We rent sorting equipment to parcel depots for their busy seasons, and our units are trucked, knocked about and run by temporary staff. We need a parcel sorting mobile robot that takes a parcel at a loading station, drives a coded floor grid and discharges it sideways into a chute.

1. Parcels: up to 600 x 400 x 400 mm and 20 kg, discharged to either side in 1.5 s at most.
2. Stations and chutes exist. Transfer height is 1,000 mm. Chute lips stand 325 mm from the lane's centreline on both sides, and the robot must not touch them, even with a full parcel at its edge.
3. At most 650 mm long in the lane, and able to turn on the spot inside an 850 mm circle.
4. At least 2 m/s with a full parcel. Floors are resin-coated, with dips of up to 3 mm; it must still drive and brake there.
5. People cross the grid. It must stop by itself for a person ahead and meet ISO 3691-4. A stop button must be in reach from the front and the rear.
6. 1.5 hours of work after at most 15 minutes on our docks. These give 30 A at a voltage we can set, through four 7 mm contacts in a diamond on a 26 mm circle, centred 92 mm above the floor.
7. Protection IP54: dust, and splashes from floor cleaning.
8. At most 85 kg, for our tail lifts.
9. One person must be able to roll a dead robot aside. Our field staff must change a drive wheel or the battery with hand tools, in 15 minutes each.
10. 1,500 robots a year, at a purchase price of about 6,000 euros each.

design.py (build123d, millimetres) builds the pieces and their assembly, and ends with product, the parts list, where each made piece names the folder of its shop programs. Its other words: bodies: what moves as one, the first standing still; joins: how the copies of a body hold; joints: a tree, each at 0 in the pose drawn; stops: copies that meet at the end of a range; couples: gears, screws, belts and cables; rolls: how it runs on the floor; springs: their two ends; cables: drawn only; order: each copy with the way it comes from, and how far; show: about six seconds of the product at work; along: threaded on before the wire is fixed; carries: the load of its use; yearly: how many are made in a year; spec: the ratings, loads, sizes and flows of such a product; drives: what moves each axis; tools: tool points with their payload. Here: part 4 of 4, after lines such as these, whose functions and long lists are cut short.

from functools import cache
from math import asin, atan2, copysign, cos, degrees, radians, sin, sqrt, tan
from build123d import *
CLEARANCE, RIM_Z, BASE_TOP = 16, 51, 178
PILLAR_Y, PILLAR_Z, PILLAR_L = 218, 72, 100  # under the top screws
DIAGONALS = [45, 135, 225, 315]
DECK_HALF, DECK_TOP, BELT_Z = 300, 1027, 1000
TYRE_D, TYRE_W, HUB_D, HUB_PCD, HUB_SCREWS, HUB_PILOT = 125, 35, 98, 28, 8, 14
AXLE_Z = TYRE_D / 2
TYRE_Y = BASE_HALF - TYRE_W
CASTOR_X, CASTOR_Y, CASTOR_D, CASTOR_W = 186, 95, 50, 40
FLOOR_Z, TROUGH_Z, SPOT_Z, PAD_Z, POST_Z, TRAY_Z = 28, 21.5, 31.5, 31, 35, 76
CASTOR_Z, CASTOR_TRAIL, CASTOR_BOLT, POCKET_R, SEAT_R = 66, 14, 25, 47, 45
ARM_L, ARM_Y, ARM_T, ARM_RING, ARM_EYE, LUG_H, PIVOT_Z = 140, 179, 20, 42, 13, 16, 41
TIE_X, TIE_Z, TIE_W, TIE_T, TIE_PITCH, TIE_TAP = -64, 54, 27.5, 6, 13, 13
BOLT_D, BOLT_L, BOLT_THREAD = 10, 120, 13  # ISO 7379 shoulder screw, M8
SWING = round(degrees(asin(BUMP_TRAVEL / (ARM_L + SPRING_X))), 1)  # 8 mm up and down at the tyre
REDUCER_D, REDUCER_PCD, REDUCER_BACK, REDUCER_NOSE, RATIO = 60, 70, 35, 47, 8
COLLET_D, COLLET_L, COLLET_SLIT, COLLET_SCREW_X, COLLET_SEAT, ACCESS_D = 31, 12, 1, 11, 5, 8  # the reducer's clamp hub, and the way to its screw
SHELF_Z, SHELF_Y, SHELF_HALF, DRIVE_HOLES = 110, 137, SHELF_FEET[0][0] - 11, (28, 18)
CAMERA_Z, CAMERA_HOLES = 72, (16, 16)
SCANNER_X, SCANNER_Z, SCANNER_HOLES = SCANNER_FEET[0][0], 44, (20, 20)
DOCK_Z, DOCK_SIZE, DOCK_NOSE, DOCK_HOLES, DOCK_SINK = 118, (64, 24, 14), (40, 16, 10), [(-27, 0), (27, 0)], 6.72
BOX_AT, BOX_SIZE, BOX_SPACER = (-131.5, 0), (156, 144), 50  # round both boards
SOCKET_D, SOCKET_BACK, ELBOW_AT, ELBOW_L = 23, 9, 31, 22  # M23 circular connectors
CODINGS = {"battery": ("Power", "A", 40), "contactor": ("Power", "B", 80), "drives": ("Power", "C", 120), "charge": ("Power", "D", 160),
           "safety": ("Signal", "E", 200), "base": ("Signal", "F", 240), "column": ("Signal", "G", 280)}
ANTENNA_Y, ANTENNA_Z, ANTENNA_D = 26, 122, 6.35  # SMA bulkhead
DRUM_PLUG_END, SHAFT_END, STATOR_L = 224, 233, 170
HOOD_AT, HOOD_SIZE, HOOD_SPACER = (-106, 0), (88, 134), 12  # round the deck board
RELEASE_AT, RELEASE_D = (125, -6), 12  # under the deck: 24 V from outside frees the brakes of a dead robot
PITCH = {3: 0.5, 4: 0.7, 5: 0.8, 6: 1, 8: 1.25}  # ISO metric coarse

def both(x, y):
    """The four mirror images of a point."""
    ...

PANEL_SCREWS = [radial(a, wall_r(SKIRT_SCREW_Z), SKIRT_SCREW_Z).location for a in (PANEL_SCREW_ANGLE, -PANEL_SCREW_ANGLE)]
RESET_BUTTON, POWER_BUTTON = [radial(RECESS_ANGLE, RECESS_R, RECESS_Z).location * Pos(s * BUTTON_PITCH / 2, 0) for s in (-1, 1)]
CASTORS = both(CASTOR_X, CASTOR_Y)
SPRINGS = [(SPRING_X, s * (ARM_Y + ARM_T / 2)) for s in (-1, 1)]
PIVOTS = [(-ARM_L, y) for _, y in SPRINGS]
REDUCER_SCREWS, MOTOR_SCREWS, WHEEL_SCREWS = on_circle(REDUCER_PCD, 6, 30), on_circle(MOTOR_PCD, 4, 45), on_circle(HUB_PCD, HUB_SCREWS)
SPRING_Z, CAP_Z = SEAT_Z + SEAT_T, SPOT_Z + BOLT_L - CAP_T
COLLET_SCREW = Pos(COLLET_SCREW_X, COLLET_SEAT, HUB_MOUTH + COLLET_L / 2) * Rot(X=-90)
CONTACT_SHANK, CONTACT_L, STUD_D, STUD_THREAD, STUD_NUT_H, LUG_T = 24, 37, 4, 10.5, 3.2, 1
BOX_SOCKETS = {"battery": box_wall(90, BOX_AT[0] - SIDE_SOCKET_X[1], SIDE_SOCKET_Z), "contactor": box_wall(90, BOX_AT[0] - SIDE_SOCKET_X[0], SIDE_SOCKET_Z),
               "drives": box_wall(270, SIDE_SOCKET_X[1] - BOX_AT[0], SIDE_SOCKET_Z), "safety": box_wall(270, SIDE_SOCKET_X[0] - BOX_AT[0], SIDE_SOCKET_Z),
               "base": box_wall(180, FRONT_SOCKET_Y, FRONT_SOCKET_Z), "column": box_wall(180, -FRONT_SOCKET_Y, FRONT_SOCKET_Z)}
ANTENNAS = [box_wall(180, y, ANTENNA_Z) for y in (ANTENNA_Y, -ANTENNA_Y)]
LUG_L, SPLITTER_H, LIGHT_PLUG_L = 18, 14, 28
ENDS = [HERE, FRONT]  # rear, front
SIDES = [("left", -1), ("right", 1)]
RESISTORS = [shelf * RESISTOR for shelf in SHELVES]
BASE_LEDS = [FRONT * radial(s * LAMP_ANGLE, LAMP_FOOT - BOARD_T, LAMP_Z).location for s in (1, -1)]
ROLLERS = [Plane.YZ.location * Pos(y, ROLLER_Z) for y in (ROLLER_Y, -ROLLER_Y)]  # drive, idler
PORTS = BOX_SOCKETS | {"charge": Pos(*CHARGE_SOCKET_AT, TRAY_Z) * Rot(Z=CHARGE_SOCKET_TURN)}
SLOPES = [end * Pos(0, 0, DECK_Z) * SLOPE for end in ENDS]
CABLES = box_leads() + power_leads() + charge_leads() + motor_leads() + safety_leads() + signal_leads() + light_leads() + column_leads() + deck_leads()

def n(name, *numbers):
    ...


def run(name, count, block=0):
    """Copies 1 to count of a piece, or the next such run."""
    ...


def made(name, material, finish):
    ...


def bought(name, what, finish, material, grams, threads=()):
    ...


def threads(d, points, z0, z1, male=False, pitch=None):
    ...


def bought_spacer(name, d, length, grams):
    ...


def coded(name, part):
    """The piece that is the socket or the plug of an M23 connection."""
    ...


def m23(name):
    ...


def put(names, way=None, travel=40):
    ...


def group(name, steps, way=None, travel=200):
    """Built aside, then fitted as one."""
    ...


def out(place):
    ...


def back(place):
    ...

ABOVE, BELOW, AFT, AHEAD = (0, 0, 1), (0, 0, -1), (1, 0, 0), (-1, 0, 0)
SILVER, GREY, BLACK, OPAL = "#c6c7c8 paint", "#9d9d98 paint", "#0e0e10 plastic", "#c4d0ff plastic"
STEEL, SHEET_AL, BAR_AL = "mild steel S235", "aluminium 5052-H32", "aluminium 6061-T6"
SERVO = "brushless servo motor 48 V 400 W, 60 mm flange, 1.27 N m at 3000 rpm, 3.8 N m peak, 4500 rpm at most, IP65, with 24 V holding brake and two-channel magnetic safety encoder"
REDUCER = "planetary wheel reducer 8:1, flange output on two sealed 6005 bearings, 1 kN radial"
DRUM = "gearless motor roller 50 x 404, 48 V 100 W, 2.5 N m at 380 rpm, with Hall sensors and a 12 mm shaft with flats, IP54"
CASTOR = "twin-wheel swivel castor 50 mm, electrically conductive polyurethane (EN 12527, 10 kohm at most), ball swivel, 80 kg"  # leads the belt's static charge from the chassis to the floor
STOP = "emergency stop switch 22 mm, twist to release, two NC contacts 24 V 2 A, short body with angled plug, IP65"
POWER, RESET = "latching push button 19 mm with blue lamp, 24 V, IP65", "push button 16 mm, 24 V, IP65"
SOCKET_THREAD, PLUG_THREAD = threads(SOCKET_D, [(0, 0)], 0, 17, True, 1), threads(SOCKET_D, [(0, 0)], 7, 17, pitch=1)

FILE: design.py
STANDARD = {
    "ISO4762 M3x8": ["Camera screw", "Scanner screw"], "ISO4762 M4x8": ["Bracket screw"], "ISO4762 M4x12": ["Charge block screw", "Reducer clamp screw"], "ISO4762 M4x14": ["Wheel screw"],
    "ISO4762 M4x30": ["Bed screw"], "ISO4762 M5x10": ["Tray screw"], "ISO4762 M5x16": ["Motor screw"], "ISO4762 M5x20": ["Pin screw"], "ISO4762 M5x25": ["Reducer screw"], "ISO4762 M6x12": ["Castor screw"],
    "ISO4762 M6x16": ["Frame screw", "Tie screw"], "ISO4762 M8x25": ["Post screw"],
    "ISO7380 M3x6": ["Board screw", "Lid screw", "Lip screw", "Belt drive screw", "Deck light screw"], "ISO7380 M3x8": ["Base light screw", "Resistor screw"], "ISO7380 M3x12": ["Beam sensor screw"],
    "ISO7380 M3x16": ["Chute sensor screw"], "ISO7380 M4x8": ["Drive screw", "Strip screw"],
    "ISO7380 M4x10": ["Panel screw", "Shell side screw", "Shell top screw", "Fascia screw", "Accessory screw"], "ISO7380 M5x12": ["Tensioner screw", "Pan screw"], "ISO7380 M5x20": ["Clamp screw"], "ISO7380 M6x20": ["Foot screw"],
    "ISO10642 M3x8": ["Dock screw"], "ISO10642 M5x20": ["Head screw"], "ISO4026 M6x20": ["Stator screw"], "ISO4026 M6x30": ["Tension screw"], "TAPPING 2.9x9.5": ["Panel tab screw", "Splitter screw"], "TAPPING 3.5x13": ["Guard screw"],
    "ISO4035 M6": ["Tension nut", "Stator nut"], "ISO2338 5x12": ["Dowel", "Frame dowel"],
    "CLINCH M3": ["Lip nut", "Resistor nut"], "CLINCH M4": ["Accessory nut", "Strip nut"], "CLINCH M5": ["Clamp nut"],
    "STANDOFF M3x6": ["Pan standoff"], "STANDOFF M3x8": ["Tray standoff", "Light standoff"], "STANDOFF M4x12": ["Bed standoff"], "STANDOFF M4x20": ["Fascia standoff"],
    "BEARING 6001": ["Roller bearing outer", "Roller bearing inner"],
}
PIECES = {
    **made("Chassis", "cast iron", SILVER), **made("Post", STEEL, "zinc steel"),
    **made("Swing arm", STEEL, "zinc steel"), **made("Pivot bush", "phosphor bronze", "bronze"), **made("Pivot pin", "steel C45", "blackened steel"),
    **made("Tie bar", "spring steel", "zinc steel"), **made("Spring seat", "free-cutting steel 11SMnPb30", "zinc steel"),
    **made("Bump stop", "rubber NR", "black rubber"), **made("Spring", "spring steel", "blackened steel"), **made("Spring cap", BAR_AL, "aluminium"),
    **made("Wheel hub", BAR_AL, "aluminium"), **made("Tyre", "TPU", "black rubber"),
    **made("Drive shelf", SHEET_AL, "aluminium"), **made("Camera bracket", STEEL, "zinc steel"), **made("Scanner bracket", STEEL, "zinc steel"), **made("Charge bracket", STEEL, "zinc steel"),
    **made("Charge block", "PA6", BLACK), **made("Charge contact", "copper", "nickel"),
    **made("Battery tray", STEEL, "zinc steel"), **made("Battery strap", STEEL, "zinc steel"), **made("Board tray", STEEL, "zinc steel"),
    **made("Box frame", "PC-ABS V0", BLACK), **made("Box seal", "foam", "black foam"), **made("Box lid", SHEET_AL, "aluminium"),
    **made("Hood frame", "PC-ABS V0", BLACK), **made("Hood seal", "foam", "black foam"), **made("Hood lid", SHEET_AL, "aluminium"),
    **made("Power board", "FR4", "green plastic"), **made("Controller board", "FR4", "green plastic"), **made("Deck board", "FR4", "green plastic"), **made("Light board", "FR4", "white plastic"),
    **made("Shell", "PC-ABS", SILVER), **made("Front panel", "PC", BLACK), **made("Rear panel", "PC", BLACK), **made("Base light", "acrylic", OPAL),
    **made("Foot disc", BAR_AL, "#b4b4ae paint"), **made("Column tube", BAR_AL, GREY), **made("Head plate", BAR_AL, GREY), **made("Gusset", BAR_AL, GREY),
    **made("Side plate", SHEET_AL, "black paint"), **made("Cross member", BAR_AL, "aluminium"), **made("Carrier bar", BAR_AL, "aluminium"), **made("Slider bed", "stainless steel 304", "stainless steel"),
    **made("Underpan", SHEET_AL, SILVER), **made("End strip", STEEL, "#c9b24a paint"), **made("Tensioner", STEEL, "zinc steel"), **made("Shaft clamp", STEEL, "zinc steel"),
    **made("Roller tube", STEEL, "zinc steel"), **made("Roller cap", BAR_AL, "aluminium"), **made("Idler shaft", "steel C45", "blackened steel"),
    **made("Front fascia", "PC-ABS", SILVER), **made("Rear fascia", "PC-ABS", SILVER), **made("Guard", "PC-ABS", BLACK), **made("Deck light", "acrylic", OPAL),

    **bought("Motor stator", SERVO, "black paint", "aluminium", 980), **bought("Motor rotor", SERVO, "steel", "steel", 380),
    **bought("Motor brake", SERVO, "dark grey paint", "steel", 420), **bought("Motor encoder", SERVO, "black plastic", "PA6", 70),
    **bought("Reducer housing", REDUCER, "steel", "steel", 880, threads(5, REDUCER_SCREWS, 0, -7) + threads(5, MOTOR_SCREWS, -REDUCER_BACK, 11 - REDUCER_BACK)),
    **bought("Reducer output", REDUCER, "steel", "steel", 410, threads(4, WHEEL_SCREWS, REDUCER_NOSE, REDUCER_NOSE - 8.5)),
    **bought("Reducer sun", REDUCER, "blackened steel", "steel", 50, [{"male": False, "d": 4, "pitch": PITCH[4], "from": list((COLLET_SCREW * Pos(0, 0, -COLLET_SEAT - COLLET_SLIT / 2)).position),
                                                                       "to": list((COLLET_SCREW * Pos(0, 0, -15)).position)}]),
    **bought("Reducer plug", "rubber blanking plug for an 8 mm hole", "black rubber", "rubber", 0.5),
    **bought("Reducer bearing outer", REDUCER, "steel", "steel", 52), **bought("Reducer bearing inner", REDUCER, "steel", "steel", 28),
    **bought("Drum stator", DRUM, "steel", "steel", 1650, threads(8, [(0, 0)], DRUM_PLUG_END, DRUM_PLUG_END - 7, pitch=1)), **bought("Drum rotor", DRUM, "zinc steel", "steel", 1650),
    **bought("Drum plug", "angled hybrid plug M8, three 6 A and five signal poles, keyed, IP67", "black plastic", "TPU", 8, threads(8, [(0, 0)], 0, -6, True, 1)),
    **bought("Castor plate", CASTOR, "zinc steel", "steel", 155), **bought("Castor fork", CASTOR, "zinc steel", "steel", 130), **bought("Castor wheel", CASTOR, "black plastic", "PA6", 110),
    **bought("Belt", "endless antistatic PVC conveyor belt 426 x 1238 x 2 with two V-guides, 5 N/mm at 1 %, run at 0.25 % stretch", "#4b4a47 rubber", "rubber", 1350),
    **bought("Battery", "lithium battery pack 50.4 V 12 Ah, 14 cells in series, charge ends at 57.4 V, 60 A peak, IP65, with protection board, thermistor, CAN, switched charge port, blind-mate socket and handle", "#23407a paint", "steel", 5400),
    **bought("Battery dock", "floating blind-mate battery connector, four 60 A and six signal poles, IP65 when mated", "black plastic", "PA6", 60, threads(3, DOCK_HOLES, 0, -9)),
    **bought("Wheel drive", "servo drive 24 to 60 V, 15 A rated and 30 A peak, CAN, two-channel safe torque off, quick-stop input, isolated output of both encoder channels, brake output with release input, 59 V brake chopper, potted, IP65",
             "dark grey paint", "aluminium", 380, threads(4, both(*DRIVE_HOLES), 0, 8)),
    **bought("Brake resistor", "wirewound resistor 10 ohm in an aluminium case, 50 W rated, 1.2 kJ pulse, with sealed leads", "#b89a4a paint", "aluminium", 32),
    **bought("Belt drive", "brushless motor drive 24 to 60 V, 5 A rated and 10 A peak, CAN, two-channel safe torque off, potted, IP65", "dark grey paint", "aluminium", 160),

    **bought("Contactor", "sealed DC contactor 72 V 50 A with mirror contact and terminal boots, coil 24 V 3 W, IP67", "black plastic", "PA6", 190),
    **bought("Safety controller", "programmable safety controller 24 V 2 W, PL e, two-channel inputs with monitored or automatic reset, speed monitoring of two encoders, "
             "four field selection outputs, contactor feedback, instant and timed 2 A outputs, three M12 sockets, IP67", "#d9b81e plastic", "PA6", 150),
    **bought("Head socket", "potted panel socket with side leads, " + m23("column"), "nickel", "brass", 50, SOCKET_THREAD), **bought("Head plug", "straight plug " + m23("column"), "nickel", "zinc", 70, PLUG_THREAD),
    **bought("Light splitter", "moulded Y splitter with an M8 socket, three poles, and two fixing holes, IP67", "black plastic", "TPU", 7, threads(8, [(0, 0)], SPLITTER_H, SPLITTER_H - 7, pitch=1)),
    **bought("Light plug", "straight plug M8, three poles, keyed, IP67", "black plastic", "TPU", 5, threads(8, [(0, 0)], 0, -6, True, 1)),
    **bought("Power lug", "insulated crimp ring lug DIN 46237, M4, 6 mm2", "zinc steel", "copper", 2), **bought("Pilot lug", "insulated crimp ring lug DIN 46237, M4, 1 mm2", "zinc steel", "copper", 0.7),
    **bought("Contact nut", "hexagon nut M4 in nickel-plated brass", "nickel", "brass", 0.8, threads(STUD_D, [(0, 0)], 0, STUD_NUT_H)),
    **bought("Spring bolt", "shoulder screw ISO 7379, 10 x 120 with M8 thread, class 12.9", "blackened steel", "steel", 88, threads(8, [(0, 0)], 0, -BOLT_THREAD, True)),
    **bought("Socket nut", "ring nut M23 x 1", "nickel", "brass", 6, threads(SOCKET_D, [(0, 0)], 0, 3, pitch=1)),
    **bought("Release socket", "panel socket for a 24 V 2 A plug, M12 body, with flap, IP67", "black plastic", "PA6", 6, threads(RELEASE_D, [(0, 0)], 0, -10, True, 1)),
    **bought("Release nut", "panel nut M12 x 1", "nickel", "brass", 1, threads(RELEASE_D, [(0, 0)], 0, 3, pitch=1)),
    **bought("Camera", "floor code camera with ring light, 24 V 3 W, IP65", "black paint", "aluminium", 150, threads(3, both(*CAMERA_HOLES), 0, 8)),
    **bought("Scanner", "safety laser scanner 24 V 4 W, 10 m, protective fields to 3 m, four of them chosen by two pairs of inputs, two monitored field outputs, IP65", "black plastic", "PC", 130, threads(3, both(*SCANNER_HOLES), 0, 8)),
    **bought("Antenna", "angled Wi-Fi antenna 2.4 GHz on a sealed SMA bulkhead", "black plastic", "ABS", 12, threads(ANTENNA_D, [(0, 0)], 0, -8, True, 0.7)),
    **bought("Antenna nut", "SMA panel nut", "nickel", "brass", 0.4, threads(ANTENNA_D, [(0, 0)], 0, 2, pitch=0.7)),
    **bought("Beam sensor", "through-beam photoelectric sensor 24 V, sender or receiver, IP67", "black plastic", "ABS", 6),
    **bought("Chute sensor", "diffuse photoelectric sensor 24 V, angled head, IP67", "black plastic", "ABS", 8),
    **bought("Stop button", STOP, "#d0342c plastic", "PA6", 30, threads(22, [(0, 0)], 0, -16, True, 1)), **bought("Stop button nut", "panel nut M22 x 1", "black plastic", "PA6", 2, threads(22, [(0, 0)], 0, 5, pitch=1)),
    **bought("Stop collar", "yellow collar for a 22 mm emergency stop", "#e3c25a plastic", "PA6", 8),
    **bought("Power button", POWER, "#7f9cff plastic", "stainless steel", 20, threads(19, [(0, 0)], 0, -14, True, 1)), **bought("Power button nut", "panel nut M19 x 1", "nickel", "brass", 3, threads(19, [(0, 0)], 0, 3, pitch=1)),
    **bought("Reset button", RESET, "#55565a paint", "stainless steel", 14, threads(16, [(0, 0)], 0, -14, True, 1)), **bought("Reset button nut", "panel nut M16 x 1", "nickel", "brass", 2, threads(16, [(0, 0)], 0, 3, pitch=1)),
    **bought_spacer("Pillar", 4, PILLAR_L, 43), **bought_spacer("Box spacer", 3, BOX_SPACER, 10), **bought_spacer("Hood spacer", 3, HOOD_SPACER, 2),
    **bought("Cable bush", "slit rubber membrane grommet for a 50 mm hole", "black rubber", "rubber", 10), **bought("Port grommet", "oval rubber grommet for a 54 x 17 hole in 3 mm sheet", "black rubber", "rubber", 2),
    **bought("Rear entry strip", "split cable entry strip 112 x 12, EPDM, for seven leads, IP65", "black rubber", "rubber", 11), **bought("Front entry strip", "split cable entry strip 112 x 12, EPDM, for seven leads, IP65", "black rubber", "rubber", 11),
    **bought("Rebound stop", "rubber ring buffer 20 x 10.5 x 10", "black rubber", "rubber", 3), **bought("Strap pad", "self-adhesive foam tape 15 x 3 with a PE slip film", "black foam", "foam", 1),
    **{name: {"bought": what} for what, names in STANDARD.items() for name in names},
}
for name in CODINGS:
    PIECES |= bought(coded(name, "socket"), "panel socket " + m23(name), "nickel", "brass", 45, SOCKET_THREAD) | bought(coded(name, "plug"), "angled plug " + m23(name), "nickel", "zinc", 95, PLUG_THREAD)
for name in ("Panel screw", "Shell side screw", "Shell top screw", "Foot screw", "Wheel screw", "Fascia screw", "Head screw", "Pan screw", "Lip screw"):
    PIECES[name]["finish"] = "zinc steel"
PIECES["Bed standoff"] |= {"finish": "stainless steel", "material": "hardened 400-series stainless steel"}  # the kind that clinches into stainless sheet; the bed's is annealed, 88 HRB at most
PIECES["Chassis"]["threads"] = threads(8, SPRINGS, SPOT_Z, CLEARANCE)
PIECES["Charge contact"]["threads"] = threads(STUD_D, [(0, 0)], STUD_THREAD - CONTACT_L, -CONTACT_L, True)

# Every screw in metal goes in with medium threadlocker, but those that touch plastic, which it cracks: they have a nylon patch. The tension screws and the drum's set screw have lock nuts.
BODIES = {"frame": []}
JOINTS, COUPLES, STOPS, DRIVES, SPRING_ENDS, WHEEL_LIST = [], [], [], [], [], []
JOINS = [["Cable bush-1", "Foot disc-1", "press"]]
ORDER = [put("Chassis-1")]

for k, (x, y) in enumerate(CASTORS, 1):
    BODIES |= {f"castor {k}": n("Castor fork", k), f"castor wheel {k}": n("Castor wheel", k)}
    JOINTS += [{"name": f"swivel {k}", "type": "hinge", "on": "frame", "moves": f"castor {k}", "at": [x, y, CASTOR_Z - 6], "axis": [0, 0, 1]},
               {"name": f"castor wheel {k}", "type": "hinge", "on": f"castor {k}", "moves": f"castor wheel {k}", "at": [x + CASTOR_TRAIL, y, CASTOR_D / 2], "axis": [0, -1, 0]}]
    WHEEL_LIST += [[f"castor wheel {k}", f"Castor wheel-{k}"]]
    ORDER += [put([f"Castor {part}-{k}" for part in ("plate", "fork", "wheel")], BELOW, 80), put(run("Castor screw", 4, k - 1), BELOW, 80)]

for i, (side, s) in enumerate(SIDES):
    k, outside, inside, axle = i + 1, (0, s, 0), (0, -s, 0), [0, s * (TYRE_Y + TYRE_W / 2), AXLE_Z]
    arm, bushes, seat, bump = f"Swing arm-{k}", run("Pivot bush", 2, i), f"Spring seat-{k}", f"Bump stop-{k}"
    reducer = [f"Reducer {part}-{k}" for part in ("housing", "output", "sun")] + run("Reducer bearing outer", 2, i) + run("Reducer bearing inner", 2, i)
    motor = [f"Motor {part}-{k}" for part in ("stator", "rotor", "brake", "encoder")]
    clamp, plug, body, suspension = f"Reducer clamp screw-{k}", f"Reducer plug-{k}", f"{side} arm", f"{side} suspension"
    BODIES |= {
        body: [arm, *bushes, seat, bump, reducer[0], plug, *reducer[3:5], motor[0], *motor[2:], *run("Reducer screw", 6, i), *run("Motor screw", 4, i), *run("Tie screw", 2, i)],
        f"{side} wheel": [f"Wheel hub-{k}", f"Tyre-{k}", reducer[1], *reducer[5:], *run("Wheel screw", HUB_SCREWS, i)],
        f"{side} rotor": [motor[1], reducer[2], clamp]}
    JOINTS += [
        {"name": suspension, "type": "hinge", "on": "frame", "moves": body, "at": [*PIVOTS[i], PIVOT_Z], "axis": [0, -1, 0], "range": [-SWING, SWING], "holds_by": "load"},  # it droops only into a dip of the floor
        {"name": f"{side} wheel", "type": "hinge", "on": body, "moves": f"{side} wheel", "at": axle, "axis": [0, -1, 0]},
        {"name": f"{side} rotor", "type": "hinge", "on": body, "moves": f"{side} rotor", "at": [0, s * (ARM_Y - 60), AXLE_Z], "axis": [0, -1, 0]}]
    STOPS += [{"joint": suspension, "at": SWING, "between": [bump, f"Spring cap-{k}"]}, {"joint": suspension, "at": -SWING, "between": [arm, f"Rebound stop-{k}"]}]
    COUPLES += [{"follows": f"{side} rotor", "drive": f"{side} wheel", "ratio": RATIO, "between": [reducer[2], reducer[1]], "unit": True}]
    DRIVES += [{"joint": f"{side} wheel", "by": motor[:2], "rated": 9.6, "peak": 28, "speed": 1835, "brake": True}]  # 2 m/s
    SPRING_ENDS += [{"copy": f"Spring-{k}", "from": [body, [*SPRINGS[i], SPRING_Z]], "to": ["frame", [*SPRINGS[i], CAP_Z]]}]
    WHEEL_LIST += [[f"{side} wheel", f"Tyre-{k}"]]
    JOINS += [[b, arm, "press"] for b in bushes] + [[seat, arm, "glue"], [bump, seat, "glue"], [f"Rebound stop-{k}", "Chassis-1", "glue"], [f"Tyre-{k}", f"Wheel hub-{k}", "overmould"]]
    JOINS += [[motor[1], reducer[2], "clamp"], [plug, reducer[0], "press"]]
    ORDER += [put(f"Rebound stop-{k}", ABOVE, 60), *group(f"{side} drive", [
        put(arm), put(bushes[0], (0, 1, 0)), put(bushes[1], (0, -1, 0)), put(seat, ABOVE), put(bump, ABOVE), put(f"Pivot pin-{k}", outside, 60),  # bores, flanges and the room between the bushes are packed with lithium EP 2 grease
        put(reducer, inside, 70), put(run("Reducer screw", 6, i), outside, 70), put(motor, inside), put(run("Motor screw", 4, i), inside, 130), put(clamp, ABOVE), put(plug, ABOVE),
        *group(f"{side} tyred wheel", [put(f"Wheel hub-{k}"), {"put": [f"Tyre-{k}"], "in_place": "poured"}], outside),  # the tyre is injection moulded over the hub
        put(run("Wheel screw", HUB_SCREWS, i), outside)], ABOVE),
        put(run("Pin screw", 2, i), ABOVE, 60), put(f"Spring-{k}", ABOVE), put(f"Spring cap-{k}", ABOVE, 60), put(f"Spring bolt-{k}", ABOVE, 140),  # with the wheel hanging, 40 N on the bolt start its thread
        *group(f"{side} servo drive", [put(f"Drive shelf-{k}"), put(run("Resistor nut", 2, i), back(RESISTORS[i])), put(f"Brake resistor-{k}", out(RESISTORS[i])), put(run("Resistor screw", 2, i), out(RESISTORS[i])),
                                       put(f"Wheel drive-{k}", ABOVE), put(run("Drive screw", 4, i), BELOW, 100)], ABOVE)]

BODIES["left arm"] += ["Tie bar-1"]
SPRING_ENDS += [{"copy": "Tie bar-1", **{end: [f"{side} arm", [TIE_X, y, TIE_Z + TIE_T / 2]] for end, (side, _), (_, y) in zip(("from", "to"), SIDES, PIVOTS)}}]  # it lies flat and unstressed while the arms are level

BODIES |= {"belt drive": ["Drum rotor-1"], "belt idler": ["Roller tube-1", *run("Roller cap", 2), *run("Roller bearing outer", 2)]}
JOINTS += [{"name": name, "type": "hinge", "on": "frame", "moves": name, "at": list(roller.position), "axis": [1, 0, 0]} for name, roller in zip(("belt drive", "belt idler"), ROLLERS)]
JOINS += [[f"Roller cap-{k}", other, "press"] for k in (1, 2) for other in ("Roller tube-1", f"Roller bearing outer-{k}")]
COUPLES += [{"follows": "belt idler", "drive": "belt drive", "between": ["Roller tube-1", "Drum rotor-1"], "belt": "Belt-1"}]
DRIVES += [{"joint": "belt drive", "by": ["Drum stator-1", "Drum rotor-1"], "rated": 2.5, "peak": 5, "speed": 2280}]  # 1 m/s

BARS = run("Cross member", 2) + run("Carrier bar", 2)
JOINS += [[dowel, BARS[k], "press"] for dowel, k in zip(run("Frame dowel", 10), (0, 1, 2, 3, 1, 0, 3, 2, 2, 3))]
JOINS += [[contact, "Charge block-1", "press"] for contact in run("Charge contact", 4)]
JOINS += [["Column tube-1", "Foot disc-1", "weld"], ["Column tube-1", "Head plate-1", "weld"]]  # TIG fillets
JOINS += [[f"Gusset-{k}", other, "weld"] for k in range(1, 9) for other in ("Column tube-1", "Foot disc-1" if k < 5 else "Head plate-1")]
JOINS += [[f"Dowel-{k}", f"Post-{post}", "press"] for k, post in enumerate((1, 3, 1, 3), 1)]
JOINS += [[f"Base light-{k}", "Front panel-1", "glue"] for k in (1, 2)] + [[f"Deck light-{k}", f"Guard-{k}", "glue"] for k in (1, 2)]
JOINS += [[a, b, "glue"] for a, b in (("Box frame-1", "Board tray-1"), ("Box seal-1", "Box frame-1"), ("Strap pad-1", "Battery strap-1"),
                                      ("Hood frame-1", "Underpan-1"), ("Hood seal-1", "Hood frame-1"), ("Rear entry strip-1", "Hood frame-1"), ("Front entry strip-1", "Hood frame-1"))]
for clinched, sheet in ((run("Tray standoff", 12) + run("Accessory nut", 4), "Board tray-1"), (run("Clamp nut", 2), "Side plate-2"), *((run("Resistor nut", 2, i), f"Drive shelf-{i + 1}") for i in (0, 1)),
                        (run("Bed standoff", 8), "Slider bed-1"), (run("Pan standoff", 8), "Underpan-1"),
                        *((run("Fascia standoff", 4, i) + run("Light standoff", 4, i) + run("Port grommet", 2, i), f"Side plate-{i + 1}") for i in (0, 1)), *((run("Strip nut", 4, i) + run("Lip nut", 2, i), f"End strip-{i + 1}") for i in (0, 1))):
    JOINS += [[part, sheet, "press"] for part in clinched]


def socketed(name, nut):
    return [put(coded(name, "socket") + "-1", back(PORTS[name]), 20), put(f"Socket nut-{nut}", out(PORTS[name]), 20)]


def plugged(name):
    return put(coded(name, "plug") + "-1", out(PORTS[name]), 15)


def side_frame(i, way, inward):
    return [put(f"Side plate-{i + 1}"), put(run("Fascia standoff", 4, i) + run("Light standoff", 4, i) + run("Port grommet", 2, i), inward), put(f"Tensioner-{i + 1}", way),
            put(run("Tensioner screw", 2, i), inward), put(f"Tension screw-{i + 1}", (0, -1, 0), 40), put(f"Tension nut-{i + 1}", (0, -1, 0), 25)]


def side_fittings(i, way):
    return [put(run("Strip screw", 4, i), way), put(run("Beam sensor", 2, i), way), put(run("Beam sensor screw", 4, i), way), put(run("Light board", 2, i + 1), way), put(run("Deck light screw", 4, i), way)]


def side_guard(i, way, inward):
    """Its edge laps over the fascia's, so it goes on last."""
    return [*group(f"guard {i + 1}", [put(f"Guard-{i + 1}"), put(f"Deck light-{i + 1}", inward)], way, 60), put(run("Guard screw", 3, i), inward, 20)]


ORDER += [
    *group("camera", [put("Camera bracket-1"), put("Camera-1", ABOVE), put(run("Camera screw", 4), BELOW, 70)], ABOVE),
    put(run("Bracket screw", 12), ABOVE, 150), put("Tie bar-1", ABOVE, 120), put(run("Tie screw", 4), ABOVE, 60),
    *[step for k, post in ((1, 1), (2, 3)) for step in group(f"dowelled post {k}", [put(f"Post-{post}"), put(f"Dowel-{k}", BELOW), put(f"Dowel-{k + 2}", ABOVE)], ABOVE)],
    put(n("Post", 2, 4), ABOVE, 150), put(run("Post screw", 8), BELOW), put(run("Pillar", 4), ABOVE, 120),
    *group("battery bay", [put("Battery tray-1"), put("Battery dock-1", AHEAD), put(run("Dock screw", 2), AFT), *socketed("charge", 8)], ABOVE),
    *group("strap", [put("Battery strap-1"), put("Strap pad-1", BELOW, 100)], ABOVE), put(run("Tray screw", 2), ABOVE, 120),
    *group("column", [put("Foot disc-1"), put("Column tube-1", ABOVE), put("Head plate-1", ABOVE),  # the base's harness is laid first; the column brings its own, with a plug at each end
                      *[put(n("Gusset", k, k + 4), (round(cos(radians(a)), 4), round(sin(radians(a)), 4), 0), 160) for k, a in enumerate(DIAGONALS, 1)], put("Cable bush-1", BELOW)], ABOVE),
    put(run("Foot screw", 8), ABOVE),
    *group("electronics", [put("Board tray-1"), put(run("Tray standoff", 12) + run("Accessory nut", 4), BELOW), put("Box frame-1", ABOVE),
                           put(["Power board-1", "Controller board-1"], ABOVE, 60), put(run("Board screw", 8), ABOVE, 60),
                           *[step for k, name in enumerate(BOX_SOCKETS, 1) for step in socketed(name, k)],
                           put(run("Antenna", 2), out(ANTENNAS[0])), put(run("Antenna nut", 2), back(ANTENNAS[0])),
                           put(run("Box spacer", 4), ABOVE, 60), put("Box seal-1", ABOVE), put("Box lid-1", ABOVE), put(run("Lid screw", 4), ABOVE),
                           put(["Contactor-1", "Safety controller-1"], ABOVE), put(run("Accessory screw", 4), ABOVE, 90)], AHEAD, 260),
    put(run("Tray screw", 2, 1), ABOVE, 120),  # to reach the fuses: front cover, plugs, scanner and these two screws come off, and the drawer slides out
    {"group": "scanner", "steps": [put("Scanner bracket-1"), put("Scanner-1", ABOVE), put(run("Scanner screw", 4), BELOW)]},
    {"put": ["@scanner"], "path": [[0, 0, 14], [-100, 0, 0]]}, put(n("Bracket screw", 13, 14), ABOVE, 150),
    *[plugged(name) for name in BOX_SOCKETS],
    put("Battery-1", AFT, 250), put(run("Tray screw", 2, 2), ABOVE, 120),  # to change the pack: rear cover, the charge port with its plug, and these two screws come off, and it is drawn off its connector
    {"group": "charge port", "steps": [put("Charge block-1"), put(run("Charge contact", 4), AFT), put("Charge bracket-1", AHEAD), put(run("Charge block screw", 4), AHEAD),
                                       put(run("Contact nut", 4), AHEAD), put(run("Pilot lug", 2) + run("Power lug", 2), AHEAD), put(run("Contact nut", 4, 1), AHEAD)]},  # studs and lugs are then varnished
    {"put": ["@charge port"], "path": [[0, 0, 21], [120, 0, 0]]}, put(n("Bracket screw", 15, 16), ABOVE, 150), plugged("charge"),
    *group("rear cover", [put("Rear panel-1"), put(["Power button-1", "Reset button-1"], out(POWER_BUTTON)),
                          put(["Power button nut-1", "Reset button nut-1"], back(POWER_BUTTON)), put("Shell-1", AHEAD, 150), put(run("Panel tab screw", 4), AHEAD)], AFT, 300),
    *group("front cover", [put("Front panel-1"), put(run("Base light", 2), AFT),
                           *[step for i in (0, 1) for step in (put(f"Light board-{i + 1}", back(BASE_LEDS[i])), put(run("Base light screw", 2, i), back(BASE_LEDS[i])))],
                           put("Light splitter-1", AFT), put(run("Splitter screw", 2), AFT), put("Shell-2", AFT, 150), put(run("Panel tab screw", 4, 1), AFT), put("Light plug-1", AFT)], AHEAD, 300),
    *[put(f"Panel screw-{k}", out(place)) for k, place in enumerate([end * screw for end in ENDS for screw in PANEL_SCREWS], 1)],
    put(n("Shell side screw", 1, 3), (0, 1, 0)), put(n("Shell side screw", 2, 4), (0, -1, 0)), put(run("Shell top screw", 4), ABOVE),
    *group("deck", [
        *group("bed", [put("Slider bed-1"), put(run("Bed standoff", 8), ABOVE), put(run("Cross member", 2), BELOW), put(run("Bed screw", 8), BELOW), put(n("Frame dowel", 1, 2), AFT), put(n("Frame dowel", 5, 6), AHEAD)]),
        *group("front plate", [*side_frame(1, AHEAD, AFT), put(run("Clamp nut", 2), AFT), put("Shaft clamp-1", AHEAD), put(run("Clamp screw", 2), AHEAD)], AHEAD),
        *[step for k, rear, front in ((1, 3, 8), (2, 4, 7)) for step in group(f"carrier {k}", [
            put(f"Carrier bar-{k}"), put(f"Frame dowel-{rear}", AFT), put(f"Frame dowel-{front}", AHEAD), put(f"Frame dowel-{k + 8}", BELOW)], AFT, 480)],
        put(run("Frame screw", 8, 1), AHEAD), put(["Drum stator-1", "Drum rotor-1"], AFT, 480),
        *group("idler", [put("Roller tube-1"), put("Idler shaft-1", AFT, 450), *[step for k, way, inward in ((1, AFT, AHEAD), (2, AHEAD, AFT)) for step in group(
            f"roller end {k}", [put(f"Roller cap-{k}"), put([f"Roller bearing outer-{k}", f"Roller bearing inner-{k}"], inward)], way, 60)]], AFT, 480),
        put("Belt-1", AFT, 460),
        *group("rear plate", side_frame(0, AFT, AHEAD), AFT), put(run("Frame screw", 8), AFT), put("Stator screw-1", ABOVE), put("Stator nut-1", ABOVE), put("Drum plug-1", AFT),
        *[step for i, s in enumerate((1, -1)) for step in group(f"strip {i + 1}", [
            put(f"End strip-{i + 1}"), put(run("Strip nut", 2, 2 * i), (s, 0, 0)), put(run("Strip nut", 2, 2 * i + 1), (-s, 0, 0)), put(run("Lip nut", 2, i), out(SLOPES[i]))], BELOW, 70)],
        put(run("Chute sensor", 2), AHEAD), put(run("Chute sensor screw", 4), AHEAD), *side_fittings(0, AFT), *side_fittings(1, AHEAD),
        *group("pan", [put("Underpan-1"), put(run("Pan standoff", 8), BELOW),
                       put("Head socket-1", ABOVE), put("Socket nut-7", BELOW), put("Release socket-1", BELOW), put("Release nut-1", ABOVE), put("Hood frame-1", ABOVE),
                       put(["Deck board-1", "Belt drive-1"], ABOVE), put(run("Belt drive screw", 4) + run("Hood spacer", 4), ABOVE), put(["Rear entry strip-1", "Front entry strip-1"], ABOVE),
                       put("Hood seal-1", ABOVE), put("Hood lid-1", ABOVE), put(run("Lid screw", 4, 1), ABOVE)], BELOW, 60),  # its leads go out through the ports, and plug into lights and sensors there
        put(run("Pan screw", 4), BELOW), *[put(run("Lip screw", 2, i), back(slope)) for i, slope in enumerate(SLOPES)],
        *group("rear fascia", [put("Rear fascia-1"), put("Stop collar-1", AFT), put("Stop button-1", AFT), put("Stop button nut-1", AHEAD)], AFT, 60),
        *group("front fascia", [put("Front fascia-1"), put("Stop collar-2", AHEAD), put("Stop button-2", AHEAD), put("Stop button nut-2", AFT)], AHEAD, 60),
        put(run("Fascia screw", 4), AFT), put(run("Fascia screw", 4, 1), AHEAD), *side_guard(0, AFT, AHEAD), *side_guard(1, AHEAD, AFT),
        put("Head plug-1", BELOW)], ABOVE),  # it is drawn up out of the column, and sinks back with the deck
    put(run("Head screw", 8), BELOW),
]

product = {
    "name": "Parcel sorting mobile robot",
    "yearly": 1500,
    "pieces": PIECES,
    "bodies": BODIES,
    "joins": JOINS,
    "joints": JOINTS,
    "stops": STOPS,
    "couples": COUPLES,
    "springs": SPRING_ENDS,
    "drives": DRIVES,
    "tools": [{"on": "Slider bed-1", "at": [0, 0, BELT_Z], "payload_kg": 20}],
    "rolls": {"along": [-1, 0, 0], "wheels": WHEEL_LIST},
    "carries": [{"on": ["Slider bed-1"], "newtons": 200}],
    # Rails. 50.4 V nominal, 57.4 V when full: battery, 40 A fuse on the power board, contactor; then a 20 A blade fuse to each wheel drive and a 10 A one to the belt drive, each breaking 1 kA at 58 V.
    #   The drive bus is precharged through a PTC, by a relay that the controller holds for 0.5 s at most. Braking that the pack won't take goes through each wheel drive's chopper into its resistor.
    #   24 V, 2 A: LM2576HV ahead of the contactor, started by the power button; a resettable fuse each to the controller, the deck board, and the safety controller with the coils and brakes.
    #   5 V, 1 A and 3.3 V, 0.8 A on the controller; 3.3 V, 0.5 A on the deck board. The dock charges the pack's switched port at 30 A, once both pilots touch.
    # Wheel motors and their brakes: a wheel drive's phase and brake outputs, one orange lead; encoders: its feedback input, green lead, and on from there to the safety controller, yellow lead.
    # Drum motor and its Hall sensors: belt drive, one lead to the plug on its shaft. All drives and the battery talk to the controller by CAN (grey leads).
    # Camera and the scanner's data: the controller's RS-485 ports. Beam and chute sensors: the deck board's inputs. Lights: a low-side switch on either board.
    # Power and reset buttons: the power board's stop circuit socket.
    # Emergency stop: both buttons in series on the deck board (yellow leads), and on two channels down the column to the safety controller. At once it drops the belt drive's own two STO lines, which reach it through the column
    #   and the deck board, and RUN, so that the wheel drives ramp down at 1 m/s2; at most 2.1 s later it drops their STO lines and the supply of contactor, precharge relay and brakes.
    #   This stop latches: it restarts only on the reset button, and only if the mirror contact shows the contactor open.
    # Obstacle stop: the scanner's two field outputs reach inputs of their own, on their own lead. RUN drops, and the wheels' STO lines once they stand, or at once if they fall behind the ramp.
    #   Contactor and belt stay on, nothing latches, and the robot goes on by itself 2 s after the field is clear.
    #   From the wheels' speed the safety controller chooses the field, for 0.15 s of response, the ramp and at least 0.1 m more: 0.2 m up to 0.3 m/s (queues and chutes), 0.75 to 1, 1.45 to 1.5, 2.6 to 2.
    # Brake release: with the drives off, holding reset for 3 s frees both brakes for a minute; 24 V at the socket under the deck frees those of a dead robot.
    "cables": CABLES,
    "order": ORDER,
    "show": [{"light": True, "seconds": 0.5}, {"move": {"belt drive": 660}, "seconds": 1}, {"move": {"roll": 800}, "seconds": 1.5},
             {"move": {"belt drive": -720}, "seconds": 1.5}, {"move": {"roll": 0}, "seconds": 1.5}],
    "spec": {"size": [560, 600, 1027], "grams": 75000, "volts": 50.4, "run_hours": 1.5,
             "ip": 54,  # every live part is in a sealed unit, a gasketed housing or under varnish; what comes in at the wheel arches or the scanner's slot drains through the chassis
             "loads": [{"on": "Slider bed-1", "newtons": 200, "way": [0, 0, -1], "at": [0, 0, BELT_Z]}]},
}
